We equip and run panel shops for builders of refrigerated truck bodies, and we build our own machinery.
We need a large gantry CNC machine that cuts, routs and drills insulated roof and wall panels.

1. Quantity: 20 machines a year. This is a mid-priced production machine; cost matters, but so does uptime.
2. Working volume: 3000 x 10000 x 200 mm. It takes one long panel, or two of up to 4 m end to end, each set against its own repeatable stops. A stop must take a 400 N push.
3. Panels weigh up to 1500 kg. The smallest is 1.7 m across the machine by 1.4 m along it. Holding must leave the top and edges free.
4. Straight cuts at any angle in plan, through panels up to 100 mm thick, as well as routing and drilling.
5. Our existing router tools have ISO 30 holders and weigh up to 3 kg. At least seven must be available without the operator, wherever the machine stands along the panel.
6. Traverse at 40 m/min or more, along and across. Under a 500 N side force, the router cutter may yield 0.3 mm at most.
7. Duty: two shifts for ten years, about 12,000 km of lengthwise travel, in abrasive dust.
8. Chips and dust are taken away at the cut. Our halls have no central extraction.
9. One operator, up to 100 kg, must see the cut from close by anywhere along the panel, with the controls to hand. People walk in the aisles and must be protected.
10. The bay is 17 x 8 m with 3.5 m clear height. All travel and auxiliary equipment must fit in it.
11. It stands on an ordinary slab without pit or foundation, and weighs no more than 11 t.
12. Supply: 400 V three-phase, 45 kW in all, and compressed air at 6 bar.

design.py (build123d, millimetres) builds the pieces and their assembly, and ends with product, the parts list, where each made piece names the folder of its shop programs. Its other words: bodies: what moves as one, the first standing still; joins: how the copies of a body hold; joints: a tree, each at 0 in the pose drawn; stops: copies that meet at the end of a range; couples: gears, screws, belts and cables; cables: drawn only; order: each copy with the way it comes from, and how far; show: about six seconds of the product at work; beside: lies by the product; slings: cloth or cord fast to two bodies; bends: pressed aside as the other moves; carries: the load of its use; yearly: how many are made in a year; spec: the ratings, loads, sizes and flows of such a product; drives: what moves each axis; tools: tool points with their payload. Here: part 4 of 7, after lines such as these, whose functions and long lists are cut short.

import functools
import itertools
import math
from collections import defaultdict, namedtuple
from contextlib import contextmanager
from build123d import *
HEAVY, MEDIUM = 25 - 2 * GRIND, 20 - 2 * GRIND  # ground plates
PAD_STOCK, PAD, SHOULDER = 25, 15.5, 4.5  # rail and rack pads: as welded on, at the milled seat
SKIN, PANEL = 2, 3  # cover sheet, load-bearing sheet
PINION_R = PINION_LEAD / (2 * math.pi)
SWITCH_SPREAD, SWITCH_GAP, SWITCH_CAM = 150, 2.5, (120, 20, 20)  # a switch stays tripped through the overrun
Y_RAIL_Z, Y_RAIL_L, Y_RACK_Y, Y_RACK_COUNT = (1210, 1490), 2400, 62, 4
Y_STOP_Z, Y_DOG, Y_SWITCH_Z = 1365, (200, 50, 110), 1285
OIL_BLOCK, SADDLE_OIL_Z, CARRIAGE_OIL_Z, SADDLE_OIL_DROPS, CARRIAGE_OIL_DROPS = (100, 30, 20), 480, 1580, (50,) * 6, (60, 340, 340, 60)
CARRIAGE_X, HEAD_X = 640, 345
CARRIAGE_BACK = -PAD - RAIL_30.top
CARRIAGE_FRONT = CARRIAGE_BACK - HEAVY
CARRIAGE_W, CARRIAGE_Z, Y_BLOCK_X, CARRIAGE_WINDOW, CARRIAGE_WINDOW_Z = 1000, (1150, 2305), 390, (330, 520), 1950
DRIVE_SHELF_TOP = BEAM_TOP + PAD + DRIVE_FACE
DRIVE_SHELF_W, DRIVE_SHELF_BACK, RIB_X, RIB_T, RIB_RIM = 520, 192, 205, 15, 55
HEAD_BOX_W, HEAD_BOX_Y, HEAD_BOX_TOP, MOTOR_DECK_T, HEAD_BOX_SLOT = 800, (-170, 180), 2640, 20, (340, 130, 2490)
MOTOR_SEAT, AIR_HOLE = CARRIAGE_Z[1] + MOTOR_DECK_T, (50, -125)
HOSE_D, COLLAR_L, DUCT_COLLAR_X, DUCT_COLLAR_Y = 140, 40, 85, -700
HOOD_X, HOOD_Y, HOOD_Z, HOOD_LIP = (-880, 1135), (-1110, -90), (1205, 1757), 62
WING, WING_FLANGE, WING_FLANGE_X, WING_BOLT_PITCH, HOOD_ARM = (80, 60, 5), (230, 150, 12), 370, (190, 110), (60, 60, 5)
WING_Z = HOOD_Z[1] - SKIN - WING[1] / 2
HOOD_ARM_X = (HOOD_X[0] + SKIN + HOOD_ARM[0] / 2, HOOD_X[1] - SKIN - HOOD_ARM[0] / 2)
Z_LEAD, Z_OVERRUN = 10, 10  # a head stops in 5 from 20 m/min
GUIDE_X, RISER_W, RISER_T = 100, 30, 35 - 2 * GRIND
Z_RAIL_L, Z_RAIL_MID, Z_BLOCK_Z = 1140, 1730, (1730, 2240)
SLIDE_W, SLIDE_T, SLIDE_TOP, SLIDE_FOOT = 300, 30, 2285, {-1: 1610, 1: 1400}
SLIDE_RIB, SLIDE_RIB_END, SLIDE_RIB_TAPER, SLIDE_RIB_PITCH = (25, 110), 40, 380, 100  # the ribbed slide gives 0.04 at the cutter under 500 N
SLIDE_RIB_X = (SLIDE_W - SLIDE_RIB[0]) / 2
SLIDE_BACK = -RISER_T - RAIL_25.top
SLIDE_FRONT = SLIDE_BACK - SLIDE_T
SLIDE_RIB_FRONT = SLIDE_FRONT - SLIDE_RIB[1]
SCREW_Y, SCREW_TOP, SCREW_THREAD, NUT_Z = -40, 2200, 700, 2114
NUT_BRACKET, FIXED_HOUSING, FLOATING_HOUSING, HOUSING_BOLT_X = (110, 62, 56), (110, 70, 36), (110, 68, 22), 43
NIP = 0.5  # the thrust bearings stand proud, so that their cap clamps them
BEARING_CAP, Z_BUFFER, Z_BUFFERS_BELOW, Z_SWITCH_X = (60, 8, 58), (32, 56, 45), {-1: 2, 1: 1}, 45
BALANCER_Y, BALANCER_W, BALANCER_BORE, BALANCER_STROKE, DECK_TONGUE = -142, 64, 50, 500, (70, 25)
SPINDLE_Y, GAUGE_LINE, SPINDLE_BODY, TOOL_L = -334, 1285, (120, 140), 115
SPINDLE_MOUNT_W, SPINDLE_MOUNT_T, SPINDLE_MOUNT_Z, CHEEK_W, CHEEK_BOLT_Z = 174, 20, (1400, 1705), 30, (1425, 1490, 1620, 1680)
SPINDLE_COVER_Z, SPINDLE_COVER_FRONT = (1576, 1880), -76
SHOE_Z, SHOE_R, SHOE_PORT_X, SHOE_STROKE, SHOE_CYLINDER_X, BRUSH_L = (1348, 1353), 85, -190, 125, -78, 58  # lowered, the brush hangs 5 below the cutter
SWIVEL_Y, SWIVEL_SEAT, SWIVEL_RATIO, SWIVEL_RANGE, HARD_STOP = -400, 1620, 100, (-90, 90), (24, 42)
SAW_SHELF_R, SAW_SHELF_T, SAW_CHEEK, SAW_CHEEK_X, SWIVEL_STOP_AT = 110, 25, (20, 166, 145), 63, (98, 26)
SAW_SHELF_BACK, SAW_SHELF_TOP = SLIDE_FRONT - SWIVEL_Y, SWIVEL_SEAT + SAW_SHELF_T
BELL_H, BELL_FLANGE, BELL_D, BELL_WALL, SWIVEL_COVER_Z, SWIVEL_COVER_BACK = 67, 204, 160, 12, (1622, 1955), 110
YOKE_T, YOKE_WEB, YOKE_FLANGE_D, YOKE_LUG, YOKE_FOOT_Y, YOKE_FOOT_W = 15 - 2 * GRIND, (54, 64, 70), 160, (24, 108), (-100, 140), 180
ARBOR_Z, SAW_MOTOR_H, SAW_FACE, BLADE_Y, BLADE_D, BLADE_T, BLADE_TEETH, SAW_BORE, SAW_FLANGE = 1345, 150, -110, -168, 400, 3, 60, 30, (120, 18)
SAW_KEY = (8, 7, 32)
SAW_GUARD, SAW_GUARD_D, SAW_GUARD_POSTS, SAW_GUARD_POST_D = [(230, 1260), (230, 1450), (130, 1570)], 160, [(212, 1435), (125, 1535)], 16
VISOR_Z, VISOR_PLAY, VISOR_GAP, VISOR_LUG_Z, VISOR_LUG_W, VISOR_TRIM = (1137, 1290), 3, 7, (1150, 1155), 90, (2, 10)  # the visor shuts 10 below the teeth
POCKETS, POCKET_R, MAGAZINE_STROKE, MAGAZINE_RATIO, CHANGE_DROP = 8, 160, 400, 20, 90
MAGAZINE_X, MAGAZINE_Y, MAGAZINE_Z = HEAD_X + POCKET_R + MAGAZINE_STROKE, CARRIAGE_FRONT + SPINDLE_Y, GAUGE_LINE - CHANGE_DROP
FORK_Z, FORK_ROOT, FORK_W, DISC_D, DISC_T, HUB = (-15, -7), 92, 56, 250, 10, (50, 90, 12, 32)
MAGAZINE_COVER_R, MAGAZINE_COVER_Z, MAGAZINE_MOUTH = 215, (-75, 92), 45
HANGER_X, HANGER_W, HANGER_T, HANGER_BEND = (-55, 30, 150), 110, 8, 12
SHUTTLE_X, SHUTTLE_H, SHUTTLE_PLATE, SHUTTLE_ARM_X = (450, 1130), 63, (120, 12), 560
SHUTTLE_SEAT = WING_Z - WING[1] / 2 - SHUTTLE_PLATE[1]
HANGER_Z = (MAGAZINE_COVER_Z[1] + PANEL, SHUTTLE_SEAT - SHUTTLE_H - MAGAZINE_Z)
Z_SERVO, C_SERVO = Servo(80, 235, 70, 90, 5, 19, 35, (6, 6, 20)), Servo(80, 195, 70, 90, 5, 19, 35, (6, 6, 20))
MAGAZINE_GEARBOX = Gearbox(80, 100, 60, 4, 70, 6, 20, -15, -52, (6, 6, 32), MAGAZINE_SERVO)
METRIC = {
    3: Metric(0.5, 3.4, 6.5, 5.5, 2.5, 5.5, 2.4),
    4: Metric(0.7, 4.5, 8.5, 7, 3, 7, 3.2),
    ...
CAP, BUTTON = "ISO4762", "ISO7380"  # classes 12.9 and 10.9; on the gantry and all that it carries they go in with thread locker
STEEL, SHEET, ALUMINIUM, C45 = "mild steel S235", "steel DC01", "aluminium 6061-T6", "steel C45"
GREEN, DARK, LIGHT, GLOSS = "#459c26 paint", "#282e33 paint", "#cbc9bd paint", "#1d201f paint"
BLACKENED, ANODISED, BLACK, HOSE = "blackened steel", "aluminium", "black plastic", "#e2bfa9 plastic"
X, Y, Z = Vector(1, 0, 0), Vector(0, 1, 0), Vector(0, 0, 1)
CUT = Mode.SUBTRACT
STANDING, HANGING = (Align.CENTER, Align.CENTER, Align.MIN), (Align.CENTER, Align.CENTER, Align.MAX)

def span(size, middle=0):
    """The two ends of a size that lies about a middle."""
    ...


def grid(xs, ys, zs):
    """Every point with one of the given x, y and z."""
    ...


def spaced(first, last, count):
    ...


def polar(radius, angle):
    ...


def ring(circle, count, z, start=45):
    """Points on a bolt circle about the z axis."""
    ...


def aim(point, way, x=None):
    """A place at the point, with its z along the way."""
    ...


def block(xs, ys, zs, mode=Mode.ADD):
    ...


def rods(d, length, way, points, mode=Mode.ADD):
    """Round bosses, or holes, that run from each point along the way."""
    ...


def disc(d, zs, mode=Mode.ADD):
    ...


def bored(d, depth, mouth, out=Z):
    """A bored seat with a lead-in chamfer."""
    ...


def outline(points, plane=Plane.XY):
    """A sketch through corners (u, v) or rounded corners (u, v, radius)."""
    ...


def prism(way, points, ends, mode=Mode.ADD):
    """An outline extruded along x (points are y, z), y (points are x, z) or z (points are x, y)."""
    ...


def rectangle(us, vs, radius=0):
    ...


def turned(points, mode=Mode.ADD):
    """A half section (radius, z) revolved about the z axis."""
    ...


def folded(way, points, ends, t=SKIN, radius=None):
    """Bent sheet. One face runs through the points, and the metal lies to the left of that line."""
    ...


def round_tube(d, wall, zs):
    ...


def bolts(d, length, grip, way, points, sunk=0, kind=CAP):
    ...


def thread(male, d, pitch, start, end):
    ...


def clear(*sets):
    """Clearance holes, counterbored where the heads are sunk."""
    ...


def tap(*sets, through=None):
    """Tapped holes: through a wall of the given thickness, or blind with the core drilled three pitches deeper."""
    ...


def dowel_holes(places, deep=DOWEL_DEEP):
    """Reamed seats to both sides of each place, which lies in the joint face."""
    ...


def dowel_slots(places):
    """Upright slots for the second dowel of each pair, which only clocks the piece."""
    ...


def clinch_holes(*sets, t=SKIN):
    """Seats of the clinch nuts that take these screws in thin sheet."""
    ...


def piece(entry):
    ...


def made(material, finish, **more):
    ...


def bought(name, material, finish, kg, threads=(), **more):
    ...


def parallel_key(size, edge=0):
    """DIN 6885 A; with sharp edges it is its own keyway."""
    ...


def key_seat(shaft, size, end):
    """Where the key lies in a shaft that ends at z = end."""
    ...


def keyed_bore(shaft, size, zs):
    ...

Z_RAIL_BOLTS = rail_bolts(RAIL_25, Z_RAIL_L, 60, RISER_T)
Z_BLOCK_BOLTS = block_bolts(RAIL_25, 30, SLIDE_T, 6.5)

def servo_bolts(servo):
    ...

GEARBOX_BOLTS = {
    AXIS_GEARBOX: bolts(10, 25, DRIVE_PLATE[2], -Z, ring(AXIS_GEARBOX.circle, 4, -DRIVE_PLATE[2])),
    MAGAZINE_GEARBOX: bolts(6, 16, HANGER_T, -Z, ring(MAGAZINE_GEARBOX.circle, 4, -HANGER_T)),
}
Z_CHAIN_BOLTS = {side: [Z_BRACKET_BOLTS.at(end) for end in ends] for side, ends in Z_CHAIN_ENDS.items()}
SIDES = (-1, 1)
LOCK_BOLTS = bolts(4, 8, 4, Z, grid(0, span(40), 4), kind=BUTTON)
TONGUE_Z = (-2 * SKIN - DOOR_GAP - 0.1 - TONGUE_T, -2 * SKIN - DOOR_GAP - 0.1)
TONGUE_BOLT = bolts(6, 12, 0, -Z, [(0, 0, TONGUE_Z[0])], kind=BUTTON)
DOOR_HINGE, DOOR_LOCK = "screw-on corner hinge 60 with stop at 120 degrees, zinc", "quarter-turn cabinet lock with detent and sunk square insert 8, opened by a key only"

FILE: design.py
@bought(DOOR_LOCK, "zinc", "chrome", 0.04)
def make_lock_case():
    with BuildPart() as case:
        prism(Z, rectangle(span(28), span(54), 12), (0, 4))
        disc(26, (4, 24))
        disc(20.5, (14, 24), CUT)
        disc(14.1, (0, 14), CUT)
        clear(LOCK_BOLTS)
    return case.part


@bought(DOOR_LOCK, "zinc", "black paint", 0.04, TONGUE_BOLT.threads())
def make_lock_insert():
    with BuildPart() as insert:
        block(span(8), span(8), (TONGUE_Z[0] + 0.3, TONGUE_Z[1]))
        turned([(0, TONGUE_Z[1]), (7, TONGUE_Z[1]), (7, 14.1), (10, 14.1), (10, 16), (0, 16)])
        block(span(8), span(8), (16, 23))
        tap(TONGUE_BOLT)
    return insert.part


@bought("cam tongue 40 with lead-in ramps for a quarter-turn lock, square 8", "steel", "zinc steel", 0.03)
def make_lock_tongue():
    with BuildPart() as tongue:
        prism(Z, rectangle((-11, 40), span(22), 6), TONGUE_Z)
        for side in SIDES:  # the ramps draw the door onto its seal
            prism(X, [(side * 3, TONGUE_Z[1]), (side * 11, TONGUE_Z[1]), (side * 11, TONGUE_Z[1] - 2.8)], (14, 40), CUT)
        block(span(8.2), span(8.2), TONGUE_Z, CUT)
    return tongue.part


# ================================================================ Z axis of each head; y = 0 is the carriage's front face

HEADS = {side: Pos(side * HEAD_X, CARRIAGE_FRONT, 0) for side in SIDES}


def on_guides(y, *heights):
    return [aim((x, y, z), -Y, Z) for z in heights for x in span(2 * GUIDE_X)]


Z_RAILS, Z_BLOCKS = on_guides(-RISER_T, Z_RAIL_MID), on_guides(-RISER_T, *Z_BLOCK_Z)
SCREW_AXIS = Pos(0, SCREW_Y, 0)
SCREW_D, JOURNAL, DRIVE_END, BALL_NUT, NUT_FLANGE, NUT_COLLAR = 25, 20, (17, 25), 40, (62, 48, 12), 8  # DIN 69051 nut
THRUST_PAIR, FLOATING_BEARING, LOCK_THREAD_L = (47, 28), (42, 12), 25
SCREW_BOTTOM, PAIR_TOP = SCREW_TOP - SCREW_THREAD, SCREW_TOP + THRUST_PAIR[1]
NUT_BOTTOM, NUT_TOP = NUT_Z - NUT_BRACKET[2], NUT_Z + NUT_FLANGE[2] + NUT_COLLAR
NUT_BOLTS = bolts(6, 25, NUT_FLANGE[2], Z, [(*polar(51 / 2, side + a), NUT_Z + NUT_FLANGE[2]) for side in (0, 180) for a in (-45, 0, 45)])

NUT_BRACKET_BOLTS = bolts(8, 35, SLIDE_T - 9, -Y, grid(span(2 * HOUSING_BOLT_X), SLIDE_FRONT + 9, (NUT_BOTTOM + 15, NUT_Z - 15)), 9)
FIXED_BOLTS = bolts(8, 70, 56, -Y, grid(span(2 * HOUSING_BOLT_X), -56, PAIR_TOP - FIXED_HOUSING[2] / 2), FIXED_HOUSING[1] - 56)
FLOATING_BOLTS = bolts(8, 70, 55, -Y, grid(span(2 * HOUSING_BOLT_X), -55, SCREW_BOTTOM - FLOATING_HOUSING[2] / 2), FLOATING_HOUSING[1] - 55)
BEARING_CAP_BOLTS = bolts(5, 20, BEARING_CAP[1] + NIP, Z, ring(BEARING_CAP[2], 4, PAIR_TOP + BEARING_CAP[1]))
HOUSING_DOWELS = [aim((x, 0, PAIR_TOP - FIXED_HOUSING[2] / 2), -Y) for x in span(58)]
UPPER_BUFFER_Z = PAIR_TOP - NIP - FIXED_HOUSING[2] - Z_BUFFER[2]
# From buffer to buffer: the 200 of working height, and the way up to the magazine and the parking place.
Z_RANGES = {side: (SCREW_BOTTOM + count * Z_BUFFER[2] - NUT_BOTTOM, UPPER_BUFFER_Z - NUT_TOP) for side, count in Z_BUFFERS_BELOW.items()}
Z_SWITCHES = {side: [aim((-side * Z_SWITCH_X, HEAVY, z), Y) for z in (NUT_BOTTOM + low + Z_OVERRUN, NUT_Z + high - Z_OVERRUN)] for side, (low, high) in Z_RANGES.items()}
Z_SWITCH_REACH = HEAVY - SLIDE_BACK - NUT_BRACKET[1] - SWITCH_GAP
COUPLING_D, COUPLING_Z, JAW_Z, JAW_BORE, JAWS, JAW_ANGLE = 44, (2254, 2318), (2276, 2292), 28, 3, 36
COUPLING_BOLTS = [bolts(5, 20, 6.75, -Y, [(-15, -6, z)], 16) for z in (2264, 2299)]
BALANCER, BALANCER_L, ROD_SIZE, ROD_THREAD_L = Pos(0, BALANCER_Y, SAW_SHELF_TOP), 106 + BALANCER_STROKE, (16, 1.5), 32  # ISO 15552, bore 50
BALANCER_BOLTS = bolts(8, 40, SAW_SHELF_T, -Z, grid(span(46.5), span(46.5), -SAW_SHELF_T))
ROD_SHOULDER = CARRIAGE_Z[1] - SAW_SHELF_TOP
SLIDE_RIBS = [Pos(side * SLIDE_RIB_X, 0, 0) for side in SIDES]
SLIDE_RIB_BOLTS = {side: bolts(8, 40, SLIDE_T - 9, Y, grid(0, SLIDE_BACK - 9, spaced(foot + 15, SLIDE_TOP - 12, round((SLIDE_TOP - foot) / SLIDE_RIB_PITCH))), 9) for side, foot in SLIDE_FOOT.items()}


@made(STEEL, "zinc steel")
def make_rail_riser():
    with BuildPart() as riser:
        block(span(Z_RAIL_L), span(RISER_W), (-RISER_T, 0))
        clear(Z_RAIL_BOLTS)
    return riser.part


BALL_SCREW = "ground ball screw 25 x 10, thread 700, with flanged nut and machined ends"


@bought(BALL_SCREW, "hardened steel", "ground steel", 2.7, [thread(True, JOURNAL, 1, (0, 0, PAIR_TOP), (0, 0, PAIR_TOP + LOCK_THREAD_L))])
def make_ball_screw():
    with BuildPart() as spindle:
        disc(JOURNAL, (SCREW_BOTTOM - FLOATING_BEARING[1] - 2, PAIR_TOP + LOCK_THREAD_L))
        disc(DRIVE_END[0], (PAIR_TOP, PAIR_TOP + LOCK_THREAD_L + DRIVE_END[1]))
        chamfer([spindle.edges().filter_by(GeomType.CIRCLE).sort_by(Axis.Z)[end] for end in (0, -1)], 0.5)
        disc(SCREW_D, (SCREW_BOTTOM, SCREW_TOP))
    return spindle.part


@bought(BALL_SCREW, "hardened steel", "ground steel", 0.5)
def make_ball_nut():
    d, flats, t = NUT_FLANGE
    with BuildPart() as nut:
        turned([(0, NUT_BOTTOM), (BALL_NUT / 2 - 0.5, NUT_BOTTOM), (BALL_NUT / 2 - 0.02, NUT_BOTTOM + 1), (BALL_NUT / 2 - 0.02, NUT_Z), (d / 2, NUT_Z), (d / 2, NUT_Z + t), (0, NUT_Z + t)])
        block(span(2 * d), span(flats), (NUT_BOTTOM, NUT_Z + t), Mode.INTERSECT)
        disc(BALL_NUT - 1, (NUT_Z, NUT_TOP))  # wiper collar
        disc(SCREW_D + 0.1, (NUT_BOTTOM, NUT_TOP), CUT)
        clear(NUT_BOLTS)
    return nut.part


def bush(bore, outside, high, edge=0.5):
    with BuildPart() as part:
        round_tube(outside, (outside - bore) / 2, (0, high))
        chamfer(part.edges().filter_by(GeomType.CIRCLE), edge)
    return part.part


ANGULAR_PAIR = "angular contact ball bearing 7204 B, sealed, preloaded pair 20 x 47 x 28"


@bought(ANGULAR_PAIR, "bearing steel", "ground steel", 0.09)
def make_thrust_inner_ring():
    return bush(JOURNAL, 33, THRUST_PAIR[1])


@bought(ANGULAR_PAIR, "bearing steel", "ground steel", 0.13)
def make_thrust_outer_ring():
    return bush(33.1, *THRUST_PAIR)


@piece({"bought": "BEARING 6004"})
def make_floating_inner_ring():
    return bush(JOURNAL, 27, FLOATING_BEARING[1], 0.3)


@piece({"bought": "BEARING 6004"})
def make_floating_outer_ring():
    return bush(27.4, *FLOATING_BEARING, 0.3)


@bought("self-locking slotted bearing nut M20 x 1", "steel", BLACKENED, 0.05, [thread(False, JOURNAL, 1, (0, 0, 0), (0, 0, 14))])
def make_bearing_nut():
    with BuildPart() as nut:
        round_tube(32, 6, (0, 14))
        with PolarLocations(16, 4):
            Box(4, 4, 14, align=STANDING, mode=CUT)
    return nut.part


JAW_COUPLING = "backlash-free flexible jaw coupling 44 x 64, clamp hubs 17 and 19, keyed on the motor side, 17 N m"


def coupling_jaws(first, mode=Mode.ADD):
    for k in range(JAWS):
        prism(Z, [(0, 0), *(polar(COUPLING_D, a) for a in span(JAW_ANGLE, first + 360 * k / JAWS))], JAW_Z, mode)


def coupling_hub(zs, first_jaw, screws):
    coupling_jaws(first_jaw)
    disc(COUPLING_D, JAW_Z, Mode.INTERSECT)
    disc(JAW_BORE, JAW_Z, CUT)
    disc(COUPLING_D, zs)
    block((-COUPLING_D, 0), span(1.5), zs, CUT)
    clear(screws)
    tap(screws, through=COUPLING_D / 2)


@bought(JAW_COUPLING, "aluminium", "aluminium", 0.08, COUPLING_BOLTS[0].threads(14))
def make_coupling_screw_hub():
    with BuildPart() as hub:
        coupling_hub((COUPLING_Z[0], JAW_Z[0]), 90 / JAWS, COUPLING_BOLTS[0])
        disc(DRIVE_END[0], COUPLING_Z, CUT)
    return hub.part


@bought(JAW_COUPLING, "aluminium", "aluminium", 0.09, COUPLING_BOLTS[1].threads(14))
def make_coupling_motor_hub():
    with BuildPart() as hub:
        coupling_hub((JAW_Z[1], COUPLING_Z[1]), -90 / JAWS, COUPLING_BOLTS[1])
        keyed_bore(Z_SERVO.shaft, Z_SERVO.key, COUPLING_Z)
    return hub.part


@bought(JAW_COUPLING, "TPU", "red plastic", 0.01)
def make_coupling_spider():
    with BuildPart() as spider:
        round_tube(COUPLING_D, (COUPLING_D - JAW_BORE) / 2, JAW_Z)
        for side in SIDES:
            coupling_jaws(side * 90 / JAWS, CUT)
        disc(JAW_BORE, JAW_Z)
        disc(Z_SERVO.shaft + 2, JAW_Z, CUT)
    return spider.part


@bought("polyurethane buffer ring for ball screw 25, 56 x 32 x 45", "rubber PU", "black rubber", 0.09)
def make_z_buffer():
    return bush(*Z_BUFFER)


@made(C45, BLACKENED)
def make_nut_bracket():
    w, d, _ = NUT_BRACKET
    with BuildPart() as bracket:
        block(span(w), (SLIDE_BACK, SLIDE_BACK + d), (NUT_BOTTOM, NUT_Z))
        bored(BALL_NUT, NUT_BRACKET[2], (0, SCREW_Y, NUT_Z))
        tap(NUT_BOLTS.at(SCREW_AXIS), NUT_BRACKET_BOLTS)
    return bracket.part


def bearing_housing(size, top, bore, depth, screws, *tapped, dowels=()):
    w, d, h = size
    with BuildPart() as housing:
        block(span(w), (-d, 0), (top - h, top))
        bored(bore, depth, (0, SCREW_Y, top))
        rods(bore - 6, h, -Z, [(0, SCREW_Y, top)], CUT)
        clear(screws)
        tap(*tapped)
        if dowels:
            dowel_holes(dowels)
    return housing.part


@made(C45, BLACKENED)
def make_thrust_housing():
    return bearing_housing(FIXED_HOUSING, PAIR_TOP - NIP, THRUST_PAIR[0], THRUST_PAIR[1] - NIP, FIXED_BOLTS, BEARING_CAP_BOLTS.at(SCREW_AXIS), dowels=HOUSING_DOWELS)


@made(C45, BLACKENED)
def make_floating_housing():
    return bearing_housing(FLOATING_HOUSING, SCREW_BOTTOM, FLOATING_BEARING[0], FLOATING_BEARING[1] + 1, FLOATING_BOLTS)


@made(STEEL, BLACKENED)
def make_bearing_cap():
    w, t, _ = BEARING_CAP
    with BuildPart() as cap:
        prism(Z, rectangle(span(w), span(w), 6), (PAIR_TOP, PAIR_TOP + t))
        disc(THRUST_PAIR[0] - 6, (PAIR_TOP, PAIR_TOP + t), CUT)
        clear(BEARING_CAP_BOLTS)
    return cap.part


HARD_STOP_BOLT = bolts(8, 55, HARD_STOP[1], Z, [(0, 0, HARD_STOP[1])])
STOP_BORE, STOP_R = METRIC[HARD_STOP_BOLT.d].hole / 2, HARD_STOP[0] / 2
HARD_STOP_SECTION = [(STOP_BORE, 0), (STOP_R - 1, 0), (STOP_R, 1), (STOP_R, HARD_STOP[1] - 1), (STOP_R - 1, HARD_STOP[1]), (STOP_BORE, HARD_STOP[1])]


@made(C45, BLACKENED)
def make_hard_stop():
    with BuildPart() as stop:
        turned(HARD_STOP_SECTION)
    return stop.part


def z_slide(side):
    block(span(SLIDE_W), (SLIDE_FRONT, SLIDE_BACK), (SLIDE_FOOT[side], SLIDE_TOP))
    clear(Z_BLOCK_BOLTS.at(*Z_BLOCKS), NUT_BRACKET_BOLTS, SLIDE_RIB_BOLTS[side].at(*SLIDE_RIBS))


def slide_rib(side):
    """Tapped for the chain's bracket, which the outer one of each pair carries."""
    foot = SLIDE_FOOT[side]
    with BuildPart() as rib:
        prism(X, [(SLIDE_FRONT, foot), (SLIDE_FRONT, SLIDE_TOP), (SLIDE_FRONT - SLIDE_RIB_END, SLIDE_TOP), (SLIDE_RIB_FRONT, SLIDE_TOP - SLIDE_RIB_TAPER), (SLIDE_RIB_FRONT, foot, 20)], span(SLIDE_RIB[0]))
        tap(SLIDE_RIB_BOLTS[side], Z_CHAIN_BOLTS[side][1].seen_from(SLIDE_RIBS[side > 0]))
    return rib.part


@made(ALUMINIUM, ANODISED)
def make_saw_slide_rib():
    return slide_rib(-1)


@made(ALUMINIUM, ANODISED)
def make_spindle_slide_rib():
    return slide_rib(1)


BALANCE_CYLINDER = "air cylinder ISO 15552, bore 50, stroke 500, with relieving regulator, 990 N pull at 6 bar"
BALANCER_PORT = (0, -BALANCER_W / 2 - 30, BALANCER_L - 20)


@bought(BALANCE_CYLINDER, "aluminium", "aluminium", 2.6, BALANCER_BOLTS.threads())
def make_balance_cylinder():
    """Stands on the saw's shelf and hangs most of the head's weight from the motor deck."""
    with BuildPart() as barrel:
        prism(Z, rectangle(span(BALANCER_W - 4), span(BALANCER_W - 4), 14), (0, BALANCER_L))
        for zs in ((0, 40), (BALANCER_L - 40, BALANCER_L)):
            prism(Z, rectangle(span(BALANCER_W), span(BALANCER_W), 5), zs)
        disc(40, (BALANCER_L, BALANCER_L + 20))
        rods(24, 30, Y, [BALANCER_PORT])
        disc(BALANCER_BORE, (38, 68 + BALANCER_STROKE), CUT)
        disc(20.1, (68, BALANCER_L + 20), CUT)
        rods(6, BALANCER_W, -Y, [(0, 0, 42)], CUT)  # breather
        tap(BALANCER_BOLTS)
    return barrel.part


@bought(BALANCE_CYLINDER, "steel", "chrome", 1.8, [thread(True, *ROD_SIZE, (0, 0, ROD_SHOULDER), (0, 0, ROD_SHOULDER + ROD_THREAD_L))])
def make_balance_piston():
    bottom = ROD_SHOULDER - BALANCER_L + 1
    with BuildPart() as piston:
        disc(BALANCER_BORE - 0.1, (bottom, bottom + 30))
        disc(20, (bottom, ROD_SHOULDER))
        disc(ROD_SIZE[0], (ROD_SHOULDER, ROD_SHOULDER + ROD_THREAD_L))
    return piston.part


# ================================================================ router spindle and dust shoe, about the spindle's axis

SPINDLE = Pos(0, SPINDLE_Y, 0)
SPINDLE_BACK, CHEEK_BACK, CHEEK_X = SPINDLE_BODY[1] / 2, SLIDE_FRONT - SPINDLE_Y, (SPINDLE_MOUNT_W - CHEEK_W) / 2
MOUNT_BACK = SPINDLE_BACK + SPINDLE_MOUNT_T
CHEEKS = [Pos(side * CHEEK_X, 0, 0) for side in SIDES]
CHEEK_BOLTS = bolts(10, 180, CHEEK_BACK - SPINDLE_BACK, -Y, grid(0, SPINDLE_BACK, CHEEK_BOLT_Z))
SPINDLE_BOLTS = bolts(8, 35, SPINDLE_MOUNT_T, Y, grid(span(90), MOUNT_BACK, (1440, 1550, 1660)))
CHEEK_DOWELS = {y: [aim((0, y, z), -Y) for z in (1455, 1650)] for y in (MOUNT_BACK, CHEEK_BACK)}
MOUNT_DOWELS, SLIDE_DOWELS = ([cheek * place for cheek in CHEEKS for place in places] for places in CHEEK_DOWELS.values())
SPINDLE_DOWELS = [aim((0, SPINDLE_BACK, z), Y) for z in (1420, 1685)]
CHEEK_SLOTS, MOUNT_SLOTS = CHEEK_DOWELS[CHEEK_BACK][1:], (MOUNT_DOWELS + SPINDLE_DOWELS)[1::2]  # the upper dowel of each pair
SPINDLE_COVER_BOLTS = [bolts(5, 12, SKIN, X * side, grid(side * (SPINDLE_MOUNT_W / 2 + SKIN), SPINDLE_BACK + SPINDLE_MOUNT_T / 2, (1590, 1665)), kind=BUTTON) for side in SIDES]
SHOE_CYLINDER_W, SHOE_CYLINDER_Z = 2 * (-SHOE_CYLINDER_X - SPINDLE_BODY[0] / 2), (1375, 1447 + SHOE_STROKE)
SHOE_CYLINDER_BOLTS = bolts(5, 45, SHOE_CYLINDER_W, -X, grid(SHOE_CYLINDER_X - SHOE_CYLINDER_W / 2, 0, (1400, 1520)))
SHOE_BOLTS = bolts(6, 16, SHOE_Z[1] - SHOE_Z[0], -Z, grid(SHOE_CYLINDER_X, span(70), SHOE_Z[0]))
TAPER = [(31.75 / 2, 0), (31.75 / 2 - 48 * 7 / 48, 48), (4.5, 48), (4.5, 64), (6.5, 66), (6.5, 72), (0, 72)]  # ISO 30 with pull stud


@made(ALUMINIUM, ANODISED)
def make_spindle_slide():
    with BuildPart() as slide:
        z_slide(1)
        tap(CHEEK_BOLTS.at(*CHEEKS).at(SPINDLE), through=SLIDE_T)
        dowel_holes([SPINDLE * place for place in SLIDE_DOWELS])
    return slide.part


@made(ALUMINIUM, ANODISED)
def make_spindle_cheek():
    with BuildPart() as cheek:
        block(span(CHEEK_W), (MOUNT_BACK, CHEEK_BACK), SPINDLE_MOUNT_Z)
        clear(CHEEK_BOLTS)
        dowel_holes(CHEEK_DOWELS[MOUNT_BACK] + CHEEK_DOWELS[CHEEK_BACK][:1])
        dowel_slots(CHEEK_SLOTS)
    return cheek.part


@made(ALUMINIUM, ANODISED)
def make_spindle_mount():
    with BuildPart() as mount:
        block(span(SPINDLE_MOUNT_W), (SPINDLE_BACK, MOUNT_BACK), SPINDLE_MOUNT_Z)
        clear(CHEEK_BOLTS.at(*CHEEKS), SPINDLE_BOLTS)
        tap(*SPINDLE_COVER_BOLTS)
        dowel_holes((MOUNT_DOWELS + SPINDLE_DOWELS)[::2])
        dowel_slots(MOUNT_SLOTS)
    return mount.part


ROUTER_SPINDLE = "tool-changing spindle motor 400 V 7.5 kW, 12000 rpm, ISO 30, with fan, release cylinder and clamp sensors"
SPINDLE_SOCKETS = grid((-33, -11, 11, 33), 80, 2090)  # sealing air, release air, sensors, power


@bought(ROUTER_SPINDLE, "aluminium", "black paint", 22, SPINDLE_BOLTS.threads() + SHOE_CYLINDER_BOLTS.threads())
def make_spindle_motor():
    w, d = SPINDLE_BODY
    with BuildPart() as case:
        prism(Z, rectangle(span(w), span(d), 6), (1370, 1750))
        prism(Z, rectangle(span(w - 6), span(w - 6), 14), (1750, 1900))  # fan cowl
        turned([(0, GAUGE_LINE + 7), (50, GAUGE_LINE + 7, 4), (50, 1900), (60, 1900), (60, 1960), (45, 1970), (45, 2020), (65, 2030), (65, 2110), (100, 2110, 6), (100, 2280, 10), (0, 2280)])
        rods(18, 25, Z, SPINDLE_SOCKETS)
        disc(60.1, (GAUGE_LINE, 1700), CUT)
        disc(71, (1449.9, 1650.1), CUT)
        tap(SPINDLE_BOLTS, SHOE_CYLINDER_BOLTS)
        dowel_holes(SPINDLE_DOWELS)
    return case.part


@bought(ROUTER_SPINDLE, "alloy steel", "ground steel", 7)
def make_spindle_shaft():
    with BuildPart() as shaft:
        disc(60, (GAUGE_LINE, 1699))
        disc(70, (1450, 1650))
        turned([(r, GAUGE_LINE + z) for r, z in [(0, 0), *TAPER[:2], (6.5, 48), *TAPER[-2:]]], CUT)
    return shaft.part


@bought("preset tool: ISO 30 holder with pull stud, ER32 collet and carbide cutter 12", "alloy steel", "ground steel", 0.9)
def make_tool_holder():
    low, high = FORK_Z
    with BuildPart() as holder:
        turned([(0, -TOOL_L), (6, -TOOL_L), (6, -62), (21, -62), (25, -57), (25, -40), (20, -40), (20, -19), (25, -19), (25, low - 2), (22, low - 0.5),
                (22, high), (25, high), (25, -3), (TAPER[0][0], -3), *TAPER])
        with Locations((0, 0, -TOOL_L)), PolarLocations(6, 2):  # flutes
            Box(7, 5, 42, align=(Align.CENTER, Align.MIN, Align.MIN), mode=CUT)
    return holder.part


@made(SHEET, GREEN)
def make_spindle_cover():
    left, right = span(SPINDLE_MOUNT_W + 2 * SKIN)
    with BuildPart() as cover:
        folded(Z, [(left, MOUNT_BACK - 2), (left, SPINDLE_COVER_FRONT), (right, SPINDLE_COVER_FRONT), (right, MOUNT_BACK - 2)], SPINDLE_COVER_Z)
        clear(*SPINDLE_COVER_BOLTS)
    return cover.part


SHOE_LIFTER = "twin-rod air cylinder, bore 25, stroke 125, 450 N at 6 bar"


def shoe_rods(d, zs, mode=Mode.ADD):
    rods(d, zs[1] - zs[0], Z, grid(SHOE_CYLINDER_X, span(40), zs[0]), mode)


@bought(SHOE_LIFTER, "aluminium", "aluminium", 0.9)
def make_shoe_cylinder():
    low = SHOE_CYLINDER_Z[0]
    with BuildPart() as body:
        block(span(SHOE_CYLINDER_W, SHOE_CYLINDER_X), span(84), SHOE_CYLINDER_Z)
        shoe_rods(25, (low + 40, low + 52 + SHOE_STROKE), CUT)
        shoe_rods(12.1, (low, low + 40), CUT)
        clear(SHOE_CYLINDER_BOLTS)
    return body.part


@bought(SHOE_LIFTER, "steel", "chrome", 0.45, SHOE_BOLTS.threads(14))
def make_shoe_pistons():
    top = SHOE_CYLINDER_Z[0] + 40 + SHOE_STROKE
    with BuildPart() as pistons:
        block(span(SHOE_CYLINDER_W - 4, SHOE_CYLINDER_X), span(84), (SHOE_Z[1], SHOE_Z[1] + 14))
        shoe_rods(12, (SHOE_Z[1], top))
        shoe_rods(24.9, (top, top + 12))
        tap(SHOE_BOLTS, through=14)
    return pistons.part


def shoe_outline(radius, zs, mode=Mode.ADD):
    with BuildSketch(Plane.XY.offset(zs[0])) as sketch:
        with Locations((SHOE_PORT_X / 2, 0)):
            SlotCenterToCenter(-SHOE_PORT_X, 2 * radius)
    extrude(sketch.sketch, zs[1] - zs[0], mode=mode)


@made(STEEL, LIGHT)
def make_dust_shoe():
    with BuildPart() as shoe:
        shoe_outline(SHOE_R, SHOE_Z)
        disc(104, SHOE_Z, CUT)
        rods(HOSE_D - 2 * SKIN, SHOE_Z[1] - SHOE_Z[0], Z, [(SHOE_PORT_X, 0, SHOE_Z[0])], CUT)
        clear(SHOE_BOLTS)
    return shoe.part


@bought("self-adhesive flexible strip brush, nylon, 58 high", "PA6", BLACK, 0.15)
def make_shoe_brush():
    zs = (SHOE_Z[0] - BRUSH_L, SHOE_Z[0])
    with BuildPart() as brush:
        shoe_outline(SHOE_R - 1, zs)
        shoe_outline(SHOE_R - 9, zs, CUT)
    return brush.part


@made(STEEL, LIGHT)
def make_hose_collar():
    with BuildPart() as collar:
        round_tube(HOSE_D, SKIN, (0, COLLAR_L))
    return collar.part


# ================================================================ saw head, about the swivel axis

SWIVEL = Pos(0, SWIVEL_Y, 0)
REDUCER = aim((0, 0, SWIVEL_SEAT), -Z)
REDUCER_BODY, REDUCER_FLANGE, REDUCER_Z, REDUCER_OUT, REDUCER_SHAFT, REDUCER_IN = 140, (175, 14), (-40, 30), 118, (46, 55), (64, -48)  # strain wave unit 40
REDUCER_BOLTS = bolts(6, 25, REDUCER_FLANGE[1], Z, ring(158, 12, REDUCER_FLANGE[1], 0))
OUTPUT_BOLTS = bolts(6, 25, YOKE_T, Z, ring(88, 12, REDUCER_Z[1] + YOKE_T, 0))
ADAPTER_FLANGE, ADAPTER_HUB = 8, (40, 38)
INPUT_BOLTS = bolts(4, 12, ADAPTER_FLANGE, -Z, ring(55, 6, REDUCER_IN[1] - ADAPTER_FLANGE, 0))
ADAPTER = Pos(0, 0, SWIVEL_SEAT - REDUCER_IN[1])
BELL, C_MOTOR_SEAT = Pos(0, 0, SAW_SHELF_TOP), Pos(0, 0, SAW_SHELF_TOP + BELL_H)
BELL_BOLTS = bolts(8, 25, BELL_WALL, Z, ring(BELL_FLANGE - 20, 6, BELL_WALL, 30))
SAW_CHEEKS = [Pos(side * SAW_CHEEK_X, 0, 0) for side in SIDES]
SHELF_BOLTS = bolts(10, 40, SLIDE_T - 11, Y, grid((-85, -42, 42, 85), SAW_SHELF_BACK + SLIDE_T - 11, SWIVEL_SEAT + SAW_SHELF_T / 2), 11)
CHEEK_BACK_BOLTS = bolts(10, 40, SLIDE_T - 11, Y, grid(0, SAW_SHELF_BACK + SLIDE_T - 11, (1695, 1772)), 11)
CHEEK_FOOT_BOLTS = bolts(8, 35, SAW_SHELF_T - 9, -Z, grid(0, (155, 235), SWIVEL_SEAT + 9), 9)
SWIVEL_STOPS = [aim((side * SWIVEL_STOP_AT[0], -SWIVEL_STOP_AT[1], SWIVEL_SEAT), -Z) for side in SIDES]
SWIVEL_COVER_BOLTS = [bolts(5, 12, SKIN, X * side, grid(side * (SAW_SHELF_R + SKIN), (65, 95), SWIVEL_SEAT + SAW_SHELF_T / 2), kind=BUTTON) for side in SIDES]
YOKE_TOP, SAW_MOTOR_TOP = SWIVEL_SEAT - REDUCER_Z[1], ARBOR_Z + SAW_MOTOR_H / 2
ARBOR = aim((0, SAW_FACE, ARBOR_Z), -Y)
SAW_FOOT_BOLTS = bolts(10, 25, 12, -Z, grid(span(YOKE_FOOT_W - 30), (YOKE_FOOT_Y[0] + 25, YOKE_FOOT_Y[1] - 25), SAW_MOTOR_TOP - 12))
GUARD_BOLTS = bolts(8, 16, PANEL, Z, ring(125, 4, PANEL), kind=BUTTON)
GUARD_RIM = [(x, z - ARBOR_Z) for x, z in SAW_GUARD] + [(-x, z - ARBOR_Z) for x, z in SAW_GUARD[::-1]]
GUARD_POSTS = [Pos(side * x, z - ARBOR_Z, PANEL) for x, z in SAW_GUARD_POSTS for side in SIDES]
GUARD_LID_BOLT = bolts(6, 16, PANEL, Z, [(0, 0, SAW_GUARD_D + PANEL)], kind=BUTTON)
BLADE_AT = SAW_FACE - BLADE_Y
ARBOR_SEAT = (BLADE_AT - SAW_FLANGE[1], BLADE_AT + BLADE_T + SAW_FLANGE[1])
ARBOR_KEY = key_seat(SAW_BORE, SAW_KEY, ARBOR_SEAT[0])
YOKE_DOWELS = [Pos(point) for point in ring(106, 2, YOKE_TOP, 75)]
SAW_NOSE_D, GUARD_FRONT = 70, SAW_FACE - SAW_GUARD_D - 2 * PANEL
VISOR_X, VISOR_Y = span(2 * (SAW_GUARD[0][0] - SKIN - VISOR_PLAY)), (GUARD_FRONT + PANEL + VISOR_GAP, SAW_FACE - PANEL - VISOR_GAP)
VISOR_PISTONS = Pos(0, GUARD_FRONT + SPINDLE_BODY[0] / 2, VISOR_LUG_Z[0] - SHOE_Z[0]) * Rot(0, 0, 90)  # the dust shoe's cylinder, run out
VISOR_CYLINDER = VISOR_PISTONS * Pos(0, 0, SHOE_STROKE)
VISOR_CYLINDER_BOLTS = SHOE_CYLINDER_BOLTS.at(VISOR_CYLINDER)
GUARD_LID = ARBOR * Pos(0, 0, PANEL + SAW_GUARD_D)


@made(ALUMINIUM, ANODISED)
def make_saw_slide():
    with BuildPart() as slide:
        z_slide(-1)
        clear(SHELF_BOLTS.at(SWIVEL), CHEEK_BACK_BOLTS.at(*SAW_CHEEKS).at(SWIVEL))
    return slide.part


@made(ALUMINIUM, ANODISED)
def make_saw_shelf():
    with BuildPart() as shelf:
        with BuildSketch(Plane.XY.offset(SWIVEL_SEAT)):
            Circle(SAW_SHELF_R)
            Rectangle(2 * SAW_SHELF_R, SAW_SHELF_BACK, align=(Align.CENTER, Align.MIN))
        extrude(amount=SAW_SHELF_T)
        bored(REDUCER_BODY, SAW_SHELF_T, REDUCER.position, -Z)
        tap(REDUCER_BOLTS.at(REDUCER), SHELF_BOLTS, *SWIVEL_COVER_BOLTS)
        tap(BELL_BOLTS.at(BELL), HARD_STOP_BOLT.at(*SWIVEL_STOPS), through=SAW_SHELF_T)
        clear(CHEEK_FOOT_BOLTS.at(*SAW_CHEEKS), BALANCER_BOLTS.at(BALANCER).seen_from(SWIVEL))
    return shelf.part


@made(ALUMINIUM, ANODISED)
def make_saw_cheek():
    (t, d, h), back, low = SAW_CHEEK, SAW_SHELF_BACK, SAW_SHELF_TOP
    with BuildPart() as cheek:
        prism(X, [(back, low), (back, low + h), (back - 45, low + h), (back - d, low + 30), (back - d, low)], span(t))
        tap(CHEEK_BACK_BOLTS, CHEEK_FOOT_BOLTS)
    return cheek.part


STRAIN_WAVE = "strain wave reducer, hollow unit 40, 100 to 1, 265 N m, bore 46"


@bought(STRAIN_WAVE, "steel", "bright steel", 5.236)
def make_reducer_housing():
    with BuildPart() as case:
        disc(REDUCER_BODY - 0.04, (REDUCER_Z[0], REDUCER_Z[1] - 1))
        chamfer(case.edges().filter_by(GeomType.CIRCLE), 0.8)
        disc(REDUCER_FLANGE[0], (0, REDUCER_FLANGE[1]))
        disc(REDUCER_OUT + 0.2, (2, REDUCER_Z[1]), CUT)
        disc(REDUCER_SHAFT[1] + 0.2, REDUCER_Z, CUT)
        clear(REDUCER_BOLTS)
    return case.part


@bought(STRAIN_WAVE, "steel", "bright steel", 1.54, OUTPUT_BOLTS.threads())
def make_reducer_output():
    with BuildPart() as output:
        disc(REDUCER_OUT, (2.1, REDUCER_Z[1]))
        disc(REDUCER_SHAFT[1] + 0.2, REDUCER_Z, CUT)
        tap(OUTPUT_BOLTS)
        dowel_holes([REDUCER.inverse() * place for place in YOKE_DOWELS])
    return output.part


@bought(STRAIN_WAVE, "steel", "bright steel", 0.66, INPUT_BOLTS.threads(6))
def make_reducer_input():
    d, end = REDUCER_IN
    with BuildPart() as shaft:
        disc(REDUCER_SHAFT[1], (end, REDUCER_Z[1] + 1))
        disc(d, (end, REDUCER_Z[0] - 0.4))
        disc(REDUCER_SHAFT[0], (end, REDUCER_Z[1] + 1), CUT)
        tap(INPUT_BOLTS, through=6)
    return shaft.part


ADAPTER_SPIGOT = REDUCER_SHAFT[0] / 2 - 0.02
ADAPTER_SECTION = [(C_SERVO.shaft / 2, -4), (ADAPTER_SPIGOT - 0.5, -4), (ADAPTER_SPIGOT, -3.5), (ADAPTER_SPIGOT, 0), (REDUCER_IN[0] / 2, 0), (REDUCER_IN[0] / 2, ADAPTER_FLANGE),
                   (ADAPTER_HUB[0] / 2, ADAPTER_FLANGE), (ADAPTER_HUB[0] / 2, ADAPTER_HUB[1]), (C_SERVO.shaft / 2 + 0.5, ADAPTER_HUB[1]), (C_SERVO.shaft / 2, ADAPTER_HUB[1] - 0.5)]


@made(C45, BLACKENED)
def make_input_adapter():
    with BuildPart() as adapter:
        turned(ADAPTER_SECTION)
        keyed_bore(C_SERVO.shaft, C_SERVO.key, (-4, ADAPTER_HUB[1]))
        clear(INPUT_BOLTS.at(REDUCER).seen_from(ADAPTER))
    return adapter.part


BELL_SECTION = [(REDUCER_BODY / 2 + 1, 0), (BELL_FLANGE / 2, 0), (BELL_FLANGE / 2, BELL_WALL), (BELL_D / 2, BELL_WALL), (BELL_D / 2, BELL_H - 1), (BELL_D / 2 - 1, BELL_H),
                (C_SERVO.pilot / 2, BELL_H), (C_SERVO.pilot / 2, BELL_H - BELL_WALL), (REDUCER_BODY / 2, BELL_H - BELL_WALL), (REDUCER_BODY / 2, 1)]


@made(ALUMINIUM, ANODISED)
def make_motor_bell():
    with BuildPart() as bell:
        turned(BELL_SECTION)
        clear(BELL_BOLTS)
        tap(servo_bolts(C_SERVO).at(Pos(0, 0, BELL_H)), through=BELL_WALL)
    return bell.part


@made(SHEET, GREEN)
def make_swivel_cover():
    with BuildPart() as cover:
        with BuildSketch(Plane.XY.offset(SWIVEL_COVER_Z[0])):
            for radius, mode in ((SAW_SHELF_R + SKIN, Mode.ADD), (SAW_SHELF_R, CUT)):
                with Locations((0, SWIVEL_COVER_BACK)):
                    SlotCenterToCenter(2 * SWIVEL_COVER_BACK, 2 * radius, rotation=90, mode=mode)
            split(bisect_by=Plane.XZ.offset(-SWIVEL_COVER_BACK))
        extrude(amount=SWIVEL_COVER_Z[1] - SWIVEL_COVER_Z[0])
        clear(*SWIVEL_COVER_BOLTS)
    return cover.part


@made(STEEL, LIGHT)
def make_yoke_flange():
    with BuildPart() as flange:
        with BuildSketch(Plane.XY.offset(YOKE_TOP)):
            Circle(YOKE_FLANGE_D / 2)
            Rectangle(*YOKE_LUG, align=(Align.CENTER, Align.MIN))  # meets the hard stops
            Circle(REDUCER_SHAFT[1] / 2 + 2.5, mode=CUT)
        extrude(amount=-YOKE_T)
        clear(OUTPUT_BOLTS.at(REDUCER))
        dowel_holes(YOKE_DOWELS, YOKE_T)
    return flange.part


@made(STEEL, LIGHT)
def make_yoke_web():
    (inner, outer, half), low, high = YOKE_WEB, SAW_MOTOR_TOP + YOKE_T, YOKE_TOP - YOKE_T
    with BuildPart() as web:
        prism(X, [(-half, low), (half, low), (40, high), (-40, high)], span(outer - inner))
    return web.part


@made(STEEL, LIGHT)
def make_yoke_foot():
    zs = (SAW_MOTOR_TOP, SAW_MOTOR_TOP + YOKE_T)
    with BuildPart() as foot:
        prism(Z, rectangle(span(YOKE_FOOT_W), YOKE_FOOT_Y, 10), zs)
        disc(2 * YOKE_WEB[0] - 4, zs, CUT)  # lets the driver through
        tap(SAW_FOOT_BOLTS, through=YOKE_T)
    return foot.part


SAW_MOTOR = "flat saw motor 400 V 7.5 kW, 3000 rpm, arbor 30, fan cooled, with thermistor"
SAW_GLAND = (0, SAW_MOTOR_H / 2 + 55, -300)


@bought(SAW_MOTOR, "aluminium", "#8c8f8a paint", 29, GUARD_BOLTS.threads())
def make_saw_motor():
    top = SAW_MOTOR_H / 2
    with BuildPart() as case:
        prism(Z, rectangle(span(120), span(SAW_MOTOR_H), 10), (-340, 0))
        with Locations((0, -10, -160)), GridLocations(120, 14, 2, 7):  # cooling ribs
            Box(12, 7, 260, mode=CUT)
        block(span(YOKE_FOOT_W), (top - 12, top), (SAW_FACE - YOKE_FOOT_Y[1], SAW_FACE - YOKE_FOOT_Y[0]))
        block(span(90), (top, top + 40), span(70, SAW_GLAND[2]))
        rods(28, 15, -Y, [SAW_GLAND])
        disc(SAW_NOSE_D, (0, 30))
        disc(40.1, (-320, 30), CUT)
        disc(81, (-280.1, -59.9), CUT)
        clear(SAW_FOOT_BOLTS.seen_from(ARBOR))
        tap(GUARD_BOLTS)
    return case.part


@bought(SAW_MOTOR, "steel", "bright steel", 10, [thread(True, 24, 3, (0, 0, ARBOR_SEAT[1] - 3), (0, 0, ARBOR_SEAT[1] + 34))])
def make_saw_arbor():
    with BuildPart() as arbor:
        disc(40, (-319, ARBOR_SEAT[0]))
        disc(80, (-280, -60))
        disc(SAW_BORE - 0.03, (0, ARBOR_SEAT[1] - 3))
        disc(24, (0, ARBOR_SEAT[1] + 34))
        add(ARBOR_KEY * parallel_key(SAW_KEY), mode=CUT)
    return arbor.part


FLANGE_SECTION = [(SAW_BORE / 2, 1), (SAW_FLANGE[0] / 2 - 12, 1), (SAW_FLANGE[0] / 2 - 11, 0), (SAW_FLANGE[0] / 2, 0), (SAW_FLANGE[0] / 2, 10), (28, SAW_FLANGE[1]), (SAW_BORE / 2, SAW_FLANGE[1])]


@made(C45, BLACKENED)
def make_saw_flange():
    with BuildPart() as flange:
        turned(FLANGE_SECTION)
        keyed_bore(SAW_BORE, SAW_KEY, (0, SAW_FLANGE[1]))
    return flange.part


@bought("carbide-tipped circular saw blade 400 x 3 x 30, 60 teeth, with keyway", "hardened steel", "bright steel", 2.7)
def make_saw_blade():
    r, pitch = BLADE_D / 2, 360 / BLADE_TEETH
    with BuildPart() as blade:
        prism(Z, [polar(r - drop, (k + lead) * pitch) for k in range(BLADE_TEETH) for drop, lead in ((13, 0), (3, 0.65), (0, 1.08))], (0, BLADE_T))
        keyed_bore(SAW_BORE, SAW_KEY, (0, BLADE_T))
    return blade.part


def guard_wall():
    prism(Z, [(*corner, 2 * SKIN) for corner in GUARD_RIM], (0, PANEL))


@made(SHEET, LIGHT)
def make_guard_back():
    with BuildPart() as back:
        guard_wall()
        disc(SAW_NOSE_D + 2, (0, PANEL), CUT)
        clear(GUARD_BOLTS)
    return back.part


@made(SHEET, LIGHT)
def make_guard_lid():
    with BuildPart() as lid:
        guard_wall()
        clear(GUARD_LID_BOLT.at(*GUARD_POSTS).seen_from(Pos(0, 0, PANEL + SAW_GUARD_D)))
        block(span(VISOR_LUG_W + 2 * VISOR_PLAY), (GUARD_RIM[0][1], VISOR_LUG_Z[1] + SHOE_STROKE + VISOR_PLAY - ARBOR_Z), (0, PANEL), CUT)
        clinch_holes(VISOR_CYLINDER_BOLTS.seen_from(GUARD_LID), t=PANEL)
    return lid.part


GUARD_PORT = aim((0, GUARD_RIM[2][1], PANEL + SAW_GUARD_D / 2), Y)


@made(SHEET, LIGHT)
def make_guard_rim():
    with BuildPart() as rim:
        folded(Z, GUARD_RIM, (PANEL, PANEL + SAW_GUARD_D))
        rods(HOSE_D - 2 * SKIN, SKIN, -Y, [GUARD_PORT.position], CUT)
    return rim.part


@made(STEEL, LIGHT)
def make_guard_post():
    with BuildPart() as post:
        disc(SAW_GUARD_POST_D, (0, SAW_GUARD_D))
        tap(GUARD_LID_BOLT)
    return post.part


@made(SHEET, GLOSS)
def make_visor():
    """Slides in the guard and shuts the blade in. While the saw cuts, its cylinder is vented and it rides on the panel."""
    (left, right), (front, back), notch = VISOR_X, VISOR_Y, SAW_NOSE_D / 2 + VISOR_PLAY
    with BuildPart() as visor:
        folded(Z, [(right, front + SKIN), (right, back), (left, back), (left, front + SKIN)], VISOR_Z)
        prism(Y, rectangle(span(2 * notch), (ARBOR_Z - SHOE_STROKE - notch, ARBOR_Z), notch - 1), (back - SKIN, back), CUT)
    return visor.part


@made(SHEET, GLOSS)
def make_visor_front():
    with BuildPart() as front:
        block(VISOR_X, (VISOR_Y[0], VISOR_Y[0] + SKIN), VISOR_Z)
    return front.part


@made(STEEL, GLOSS)
def make_visor_lug():
    with BuildPart() as lug:
        block(span(VISOR_LUG_W), (GUARD_FRONT - SHOE_CYLINDER_W, VISOR_Y[0]), VISOR_LUG_Z)
        clear(SHOE_BOLTS.at(VISOR_PISTONS))
    return lug.part


@bought("nylon glide edging for sheet 2, self-adhesive, cut to length", "PA6", BLACK, 0.06)
def make_visor_trim():
    (wall, high), foot = VISOR_TRIM, VISOR_Z[0]
    with BuildPart() as trim:
        for out, bottom, mode in ((wall, foot - wall, Mode.ADD), (0, foot, CUT), (-SKIN, foot, Mode.ADD), (-SKIN - wall, foot - wall, CUT)):
            prism(Z, rectangle(*((low - out, high + out) for low, high in (VISOR_X, VISOR_Y)), SKIN if out else 0), (bottom, foot + high), mode)
    return trim.part


# ================================================================ tool magazine; z = 0 is the gauge line of its holders

MAGAZINE = Pos(MAGAZINE_X, MAGAZINE_Y, MAGAZINE_Z)
MAGAZINE_DRIVE = Pos(0, 0, HANGER_Z[0] + HANGER_T)
POCKET_PLACES = [Rot(0, 0, 180 + 360 * k / POCKETS) for k in range(POCKETS)]
FORK_BOLTS = bolts(6, 16, FORK_Z[1] - FORK_Z[0], Z, grid(FORK_ROOT + 16, span(30), FORK_Z[1]), kind=BUTTON)
HUB_BOLTS = bolts(6, 20, HUB[2], Z, ring((HUB[0] + HUB[1]) / 2, 4, FORK_Z[0] + HUB[2]))
MAGAZINE_LID_BOLTS = bolts(6, 10, PANEL, -Z, grid((-42, 80), span(84), MAGAZINE_COVER_Z[1]), kind=BUTTON)
HANGER_BOLTS = bolts(8, 20, HANGER_T, -Z, grid((50, 90), span(70), HANGER_Z[1] - HANGER_T))

SHUTTLE, SHUTTLE_CAP = Pos(0, MAGAZINE_Y, SHUTTLE_SEAT), 50
SHUTTLE_BOLTS = bolts(8, 70, SHUTTLE_H - 5, -Z, grid((SHUTTLE_X[0] + SHUTTLE_CAP / 2, SHUTTLE_X[1] - SHUTTLE_CAP / 2), span(56), 5 - SHUTTLE_H))
HUB_TOP, HUB_FLOOR = (MAGAZINE_DRIVE.position.Z + z for z in (MAGAZINE_GEARBOX.shoulder, MAGAZINE_GEARBOX.end - 0.5))
HUB_BOTTOM = FORK_Z[0] - DISC_T + 2
HUB_SECTION = [(HUB[3] / 2, HUB_BOTTOM), (HUB[0] / 2 - 0.52, HUB_BOTTOM), (HUB[0] / 2 - 0.02, HUB_BOTTOM + 0.5), (HUB[0] / 2 - 0.02, FORK_Z[0]), (HUB[1] / 2, FORK_Z[0]), (HUB[1] / 2, FORK_Z[0] + HUB[2]),
               (HUB[0] / 2, FORK_Z[0] + HUB[2]), (HUB[0] / 2, HUB_TOP), (MAGAZINE_GEARBOX.shaft / 2, HUB_TOP), (MAGAZINE_GEARBOX.shaft / 2, HUB_FLOOR), (HUB[3] / 2, HUB_FLOOR)]


@made(ALUMINIUM, ANODISED)
def make_magazine_hub():
    with BuildPart() as hub:
        turned(HUB_SECTION)
        keyed_bore(MAGAZINE_GEARBOX.shaft, MAGAZINE_GEARBOX.key, (HUB_FLOOR, HUB_TOP))
        clear(HUB_BOLTS)
    return hub.part


@made(ALUMINIUM, ANODISED)
def make_magazine_disc():
    with BuildPart() as plate:
        disc(DISC_D, (FORK_Z[0] - DISC_T, FORK_Z[0]))
        bored(HUB[0], DISC_T, (0, 0, FORK_Z[0]))
        tap(HUB_BOLTS, FORK_BOLTS.at(*POCKET_PLACES), through=DISC_T)
    return plate.part


@made("acetal (POM)", "white plastic")
def make_tool_fork():
    """Two springy fingers snap round the holder's groove of 44."""
    grip, mouth, tip = 44.1 / 2, 43 / 2, POCKET_R + 14
    with BuildPart() as fork:
        with BuildSketch(Plane.XY.offset(FORK_Z[0])):
            add(outline(rectangle((FORK_ROOT, tip), span(FORK_W), 3)))
            with Locations((POCKET_R, 0)):
                Circle(grip, mode=CUT)
            Polygon((POCKET_R, -mouth), (tip - 7, -mouth), (tip, -mouth - 3), (tip, mouth + 3), (tip - 7, mouth), (POCKET_R, mouth), align=None, mode=CUT)
        extrude(amount=FORK_Z[1] - FORK_Z[0])
        clear(FORK_BOLTS)
    return fork.part


@made(STEEL, LIGHT)
def make_magazine_hanger():
    (toe, lip, back), (low, high) = HANGER_X, HANGER_Z
    with BuildPart() as hanger:
        folded(Y, [(toe, low), (back, low), (back, high), (lip, high)], span(HANGER_W), HANGER_T, HANGER_BEND)
        disc(MAGAZINE_GEARBOX.pilot + 0.5, (low, low + HANGER_T), CUT)
        clear(GEARBOX_BOLTS[MAGAZINE_GEARBOX].at(MAGAZINE_DRIVE), HANGER_BOLTS)
        tap(MAGAZINE_LID_BOLTS, through=HANGER_T)
    return hanger.part


@made(STEEL, LIGHT)
def make_hanger_web():
    """Keeps the hanger from opening under the weight of the tools."""
    front, back, low, high, corner = MAGAZINE_GEARBOX.body / 2 + 12, HANGER_X[2] - HANGER_T, HANGER_Z[0] + HANGER_T, HANGER_Z[1] - HANGER_T, HANGER_BEND + 2
    with BuildPart() as web:
        prism(Y, [(front, low), (back - corner, low), (back, low + corner), (back, high - corner), (back - corner, high), (front, high)], span(HANGER_T))
    return web.part


def magazine_mouth(nearest, zs):
    edges = [polar(r, 180 + side * MAGAZINE_MOUTH) for r, side in ((nearest, -1), (2 * MAGAZINE_COVER_R, -1), (2 * MAGAZINE_COVER_R, 1), (nearest, 1))]
    prism(Z, edges, zs, CUT)


@made(SHEET, GREEN)
def make_magazine_lid():
    zs = (MAGAZINE_COVER_Z[1], HANGER_Z[0])
    with BuildPart() as lid:
        disc(2 * MAGAZINE_COVER_R, zs)
        disc(MAGAZINE_GEARBOX.circle + 14, zs, CUT)
        magazine_mouth(85, zs)
        clear(MAGAZINE_LID_BOLTS)
    return lid.part


@made(SHEET, GREEN)
def make_magazine_cover():
    with BuildPart() as cover:
        round_tube(2 * MAGAZINE_COVER_R, SKIN, MAGAZINE_COVER_Z)
        magazine_mouth(85, MAGAZINE_COVER_Z)
    return cover.part


RODLESS = "guided rodless air cylinder, bore 32, stroke 400, 480 N at 6 bar, with stroke adjusters and end sensors"
SLIDER_BOLTS = HANGER_BOLTS.at(MAGAZINE).seen_from(SHUTTLE)


def shuttle_section(play=0):
    half = [(22 + play, 0), (22 + play, play - 25), (30 + play, play - 25), (30 + play, -45 - play)]
    return half + [(-y, z) for y, z in half[::-1]]


@bought(RODLESS, "aluminium", "aluminium", 3.6)
def make_shuttle_cylinder():
    left, right = SHUTTLE_X
    with BuildPart() as barrel:
        prism(X, shuttle_section(), SHUTTLE_X)
        for xs in ((left, left + SHUTTLE_CAP), (right - SHUTTLE_CAP, right)):
            block(xs, span(80), (5 - SHUTTLE_H, 0))
        clear(SHUTTLE_BOLTS)
    return barrel.part


@bought(RODLESS, "aluminium", "aluminium", 1.2, SLIDER_BOLTS.threads())
def make_shuttle_slider():
    xs = (SHUTTLE_X[0] + SHUTTLE_CAP + MAGAZINE_STROKE, SHUTTLE_X[1] - SHUTTLE_CAP)
    with BuildPart() as slider:
        block(xs, span(100), (-SHUTTLE_H, -12))
        prism(X, shuttle_section(0.05), xs, CUT)
        tap(SLIDER_BOLTS)
    return slider.part


# ================================================================ carriage

CARRIAGE = Pos(CARRIAGE_X, 0, 0)
Y_BLOCKS = [aim((x, -PAD, z), -Y) for x in span(2 * Y_BLOCK_X) for z in Y_RAIL_Z]
Y_DRIVE = Pos(0, Y_RACK_Y + PINION_R, DRIVE_SHELF_TOP)
Y_SWITCHES = [aim((x, CARRIAGE_FRONT, Y_SWITCH_Z), -Y) for x in span(2 * SWITCH_SPREAD)]
DECK_Y = (HEAD_BOX_Y[0] + SKIN, HEAD_BOX_Y[1] - SKIN)
DECK_BOLTS = bolts(8, 35, MOTOR_DECK_T, Z, grid((-370, -290, -90, 90, 290, 370), CARRIAGE_BACK - HEAVY / 2, MOTOR_SEAT))
DECK_DOWELS = [Pos(x, CARRIAGE_BACK - HEAVY / 2, CARRIAGE_Z[1]) for x in span(660)]
CARRIAGE_DOWELS = DECK_DOWELS + [head * place for head in HEADS.values() for place in HOUSING_DOWELS]
RIB_BOLTS = bolts(8, 35, MOTOR_DECK_T, Z, grid(0, (0, 150), MOTOR_SEAT))
RIBS = [Pos(side * RIB_X, 0, 0) for side in SIDES]
WING_FLANGES = {side: aim((side * WING_FLANGE_X, CARRIAGE_BACK, WING_Z), Y) for side in SIDES}
WING_BOLTS = bolts(10, 30, WING_FLANGE[2], Z, grid(*map(span, WING_BOLT_PITCH), WING_FLANGE[2]))
CARRIAGE_OIL_BLOCK = aim((0, CARRIAGE_FRONT, CARRIAGE_OIL_Z), -Y)
Z_MOTORS = {side: head * SCREW_AXIS * Pos(0, 0, MOTOR_SEAT) for side, head in HEADS.items()}
HEAD_BOX_BOLTS = [bolts(6, 16, SKIN, Y * side, grid((-260, -130, 130, 260), y, MOTOR_SEAT - MOTOR_DECK_T / 2), kind=BUTTON) for side, y in zip(SIDES, HEAD_BOX_Y)]
VALVE_ISLAND, VALVE_ISLAND_BOLTS = Pos(0, -60, MOTOR_SEAT), bolts(5, 35, 25, Z, grid(span(150), span(50, 45), 25))
HOOD_BOLTS = bolts(5, 10, SKIN, Z, grid(0, (-1000, -600, -200), HOOD_Z[1]), kind=BUTTON)
HOOD_ARMS = [Pos(x, 0, 0) for x in HOOD_ARM_X]
CARRIAGE_SWITCHES = Y_SWITCHES + [head * place for side, head in HEADS.items() for place in Z_SWITCHES[side]]
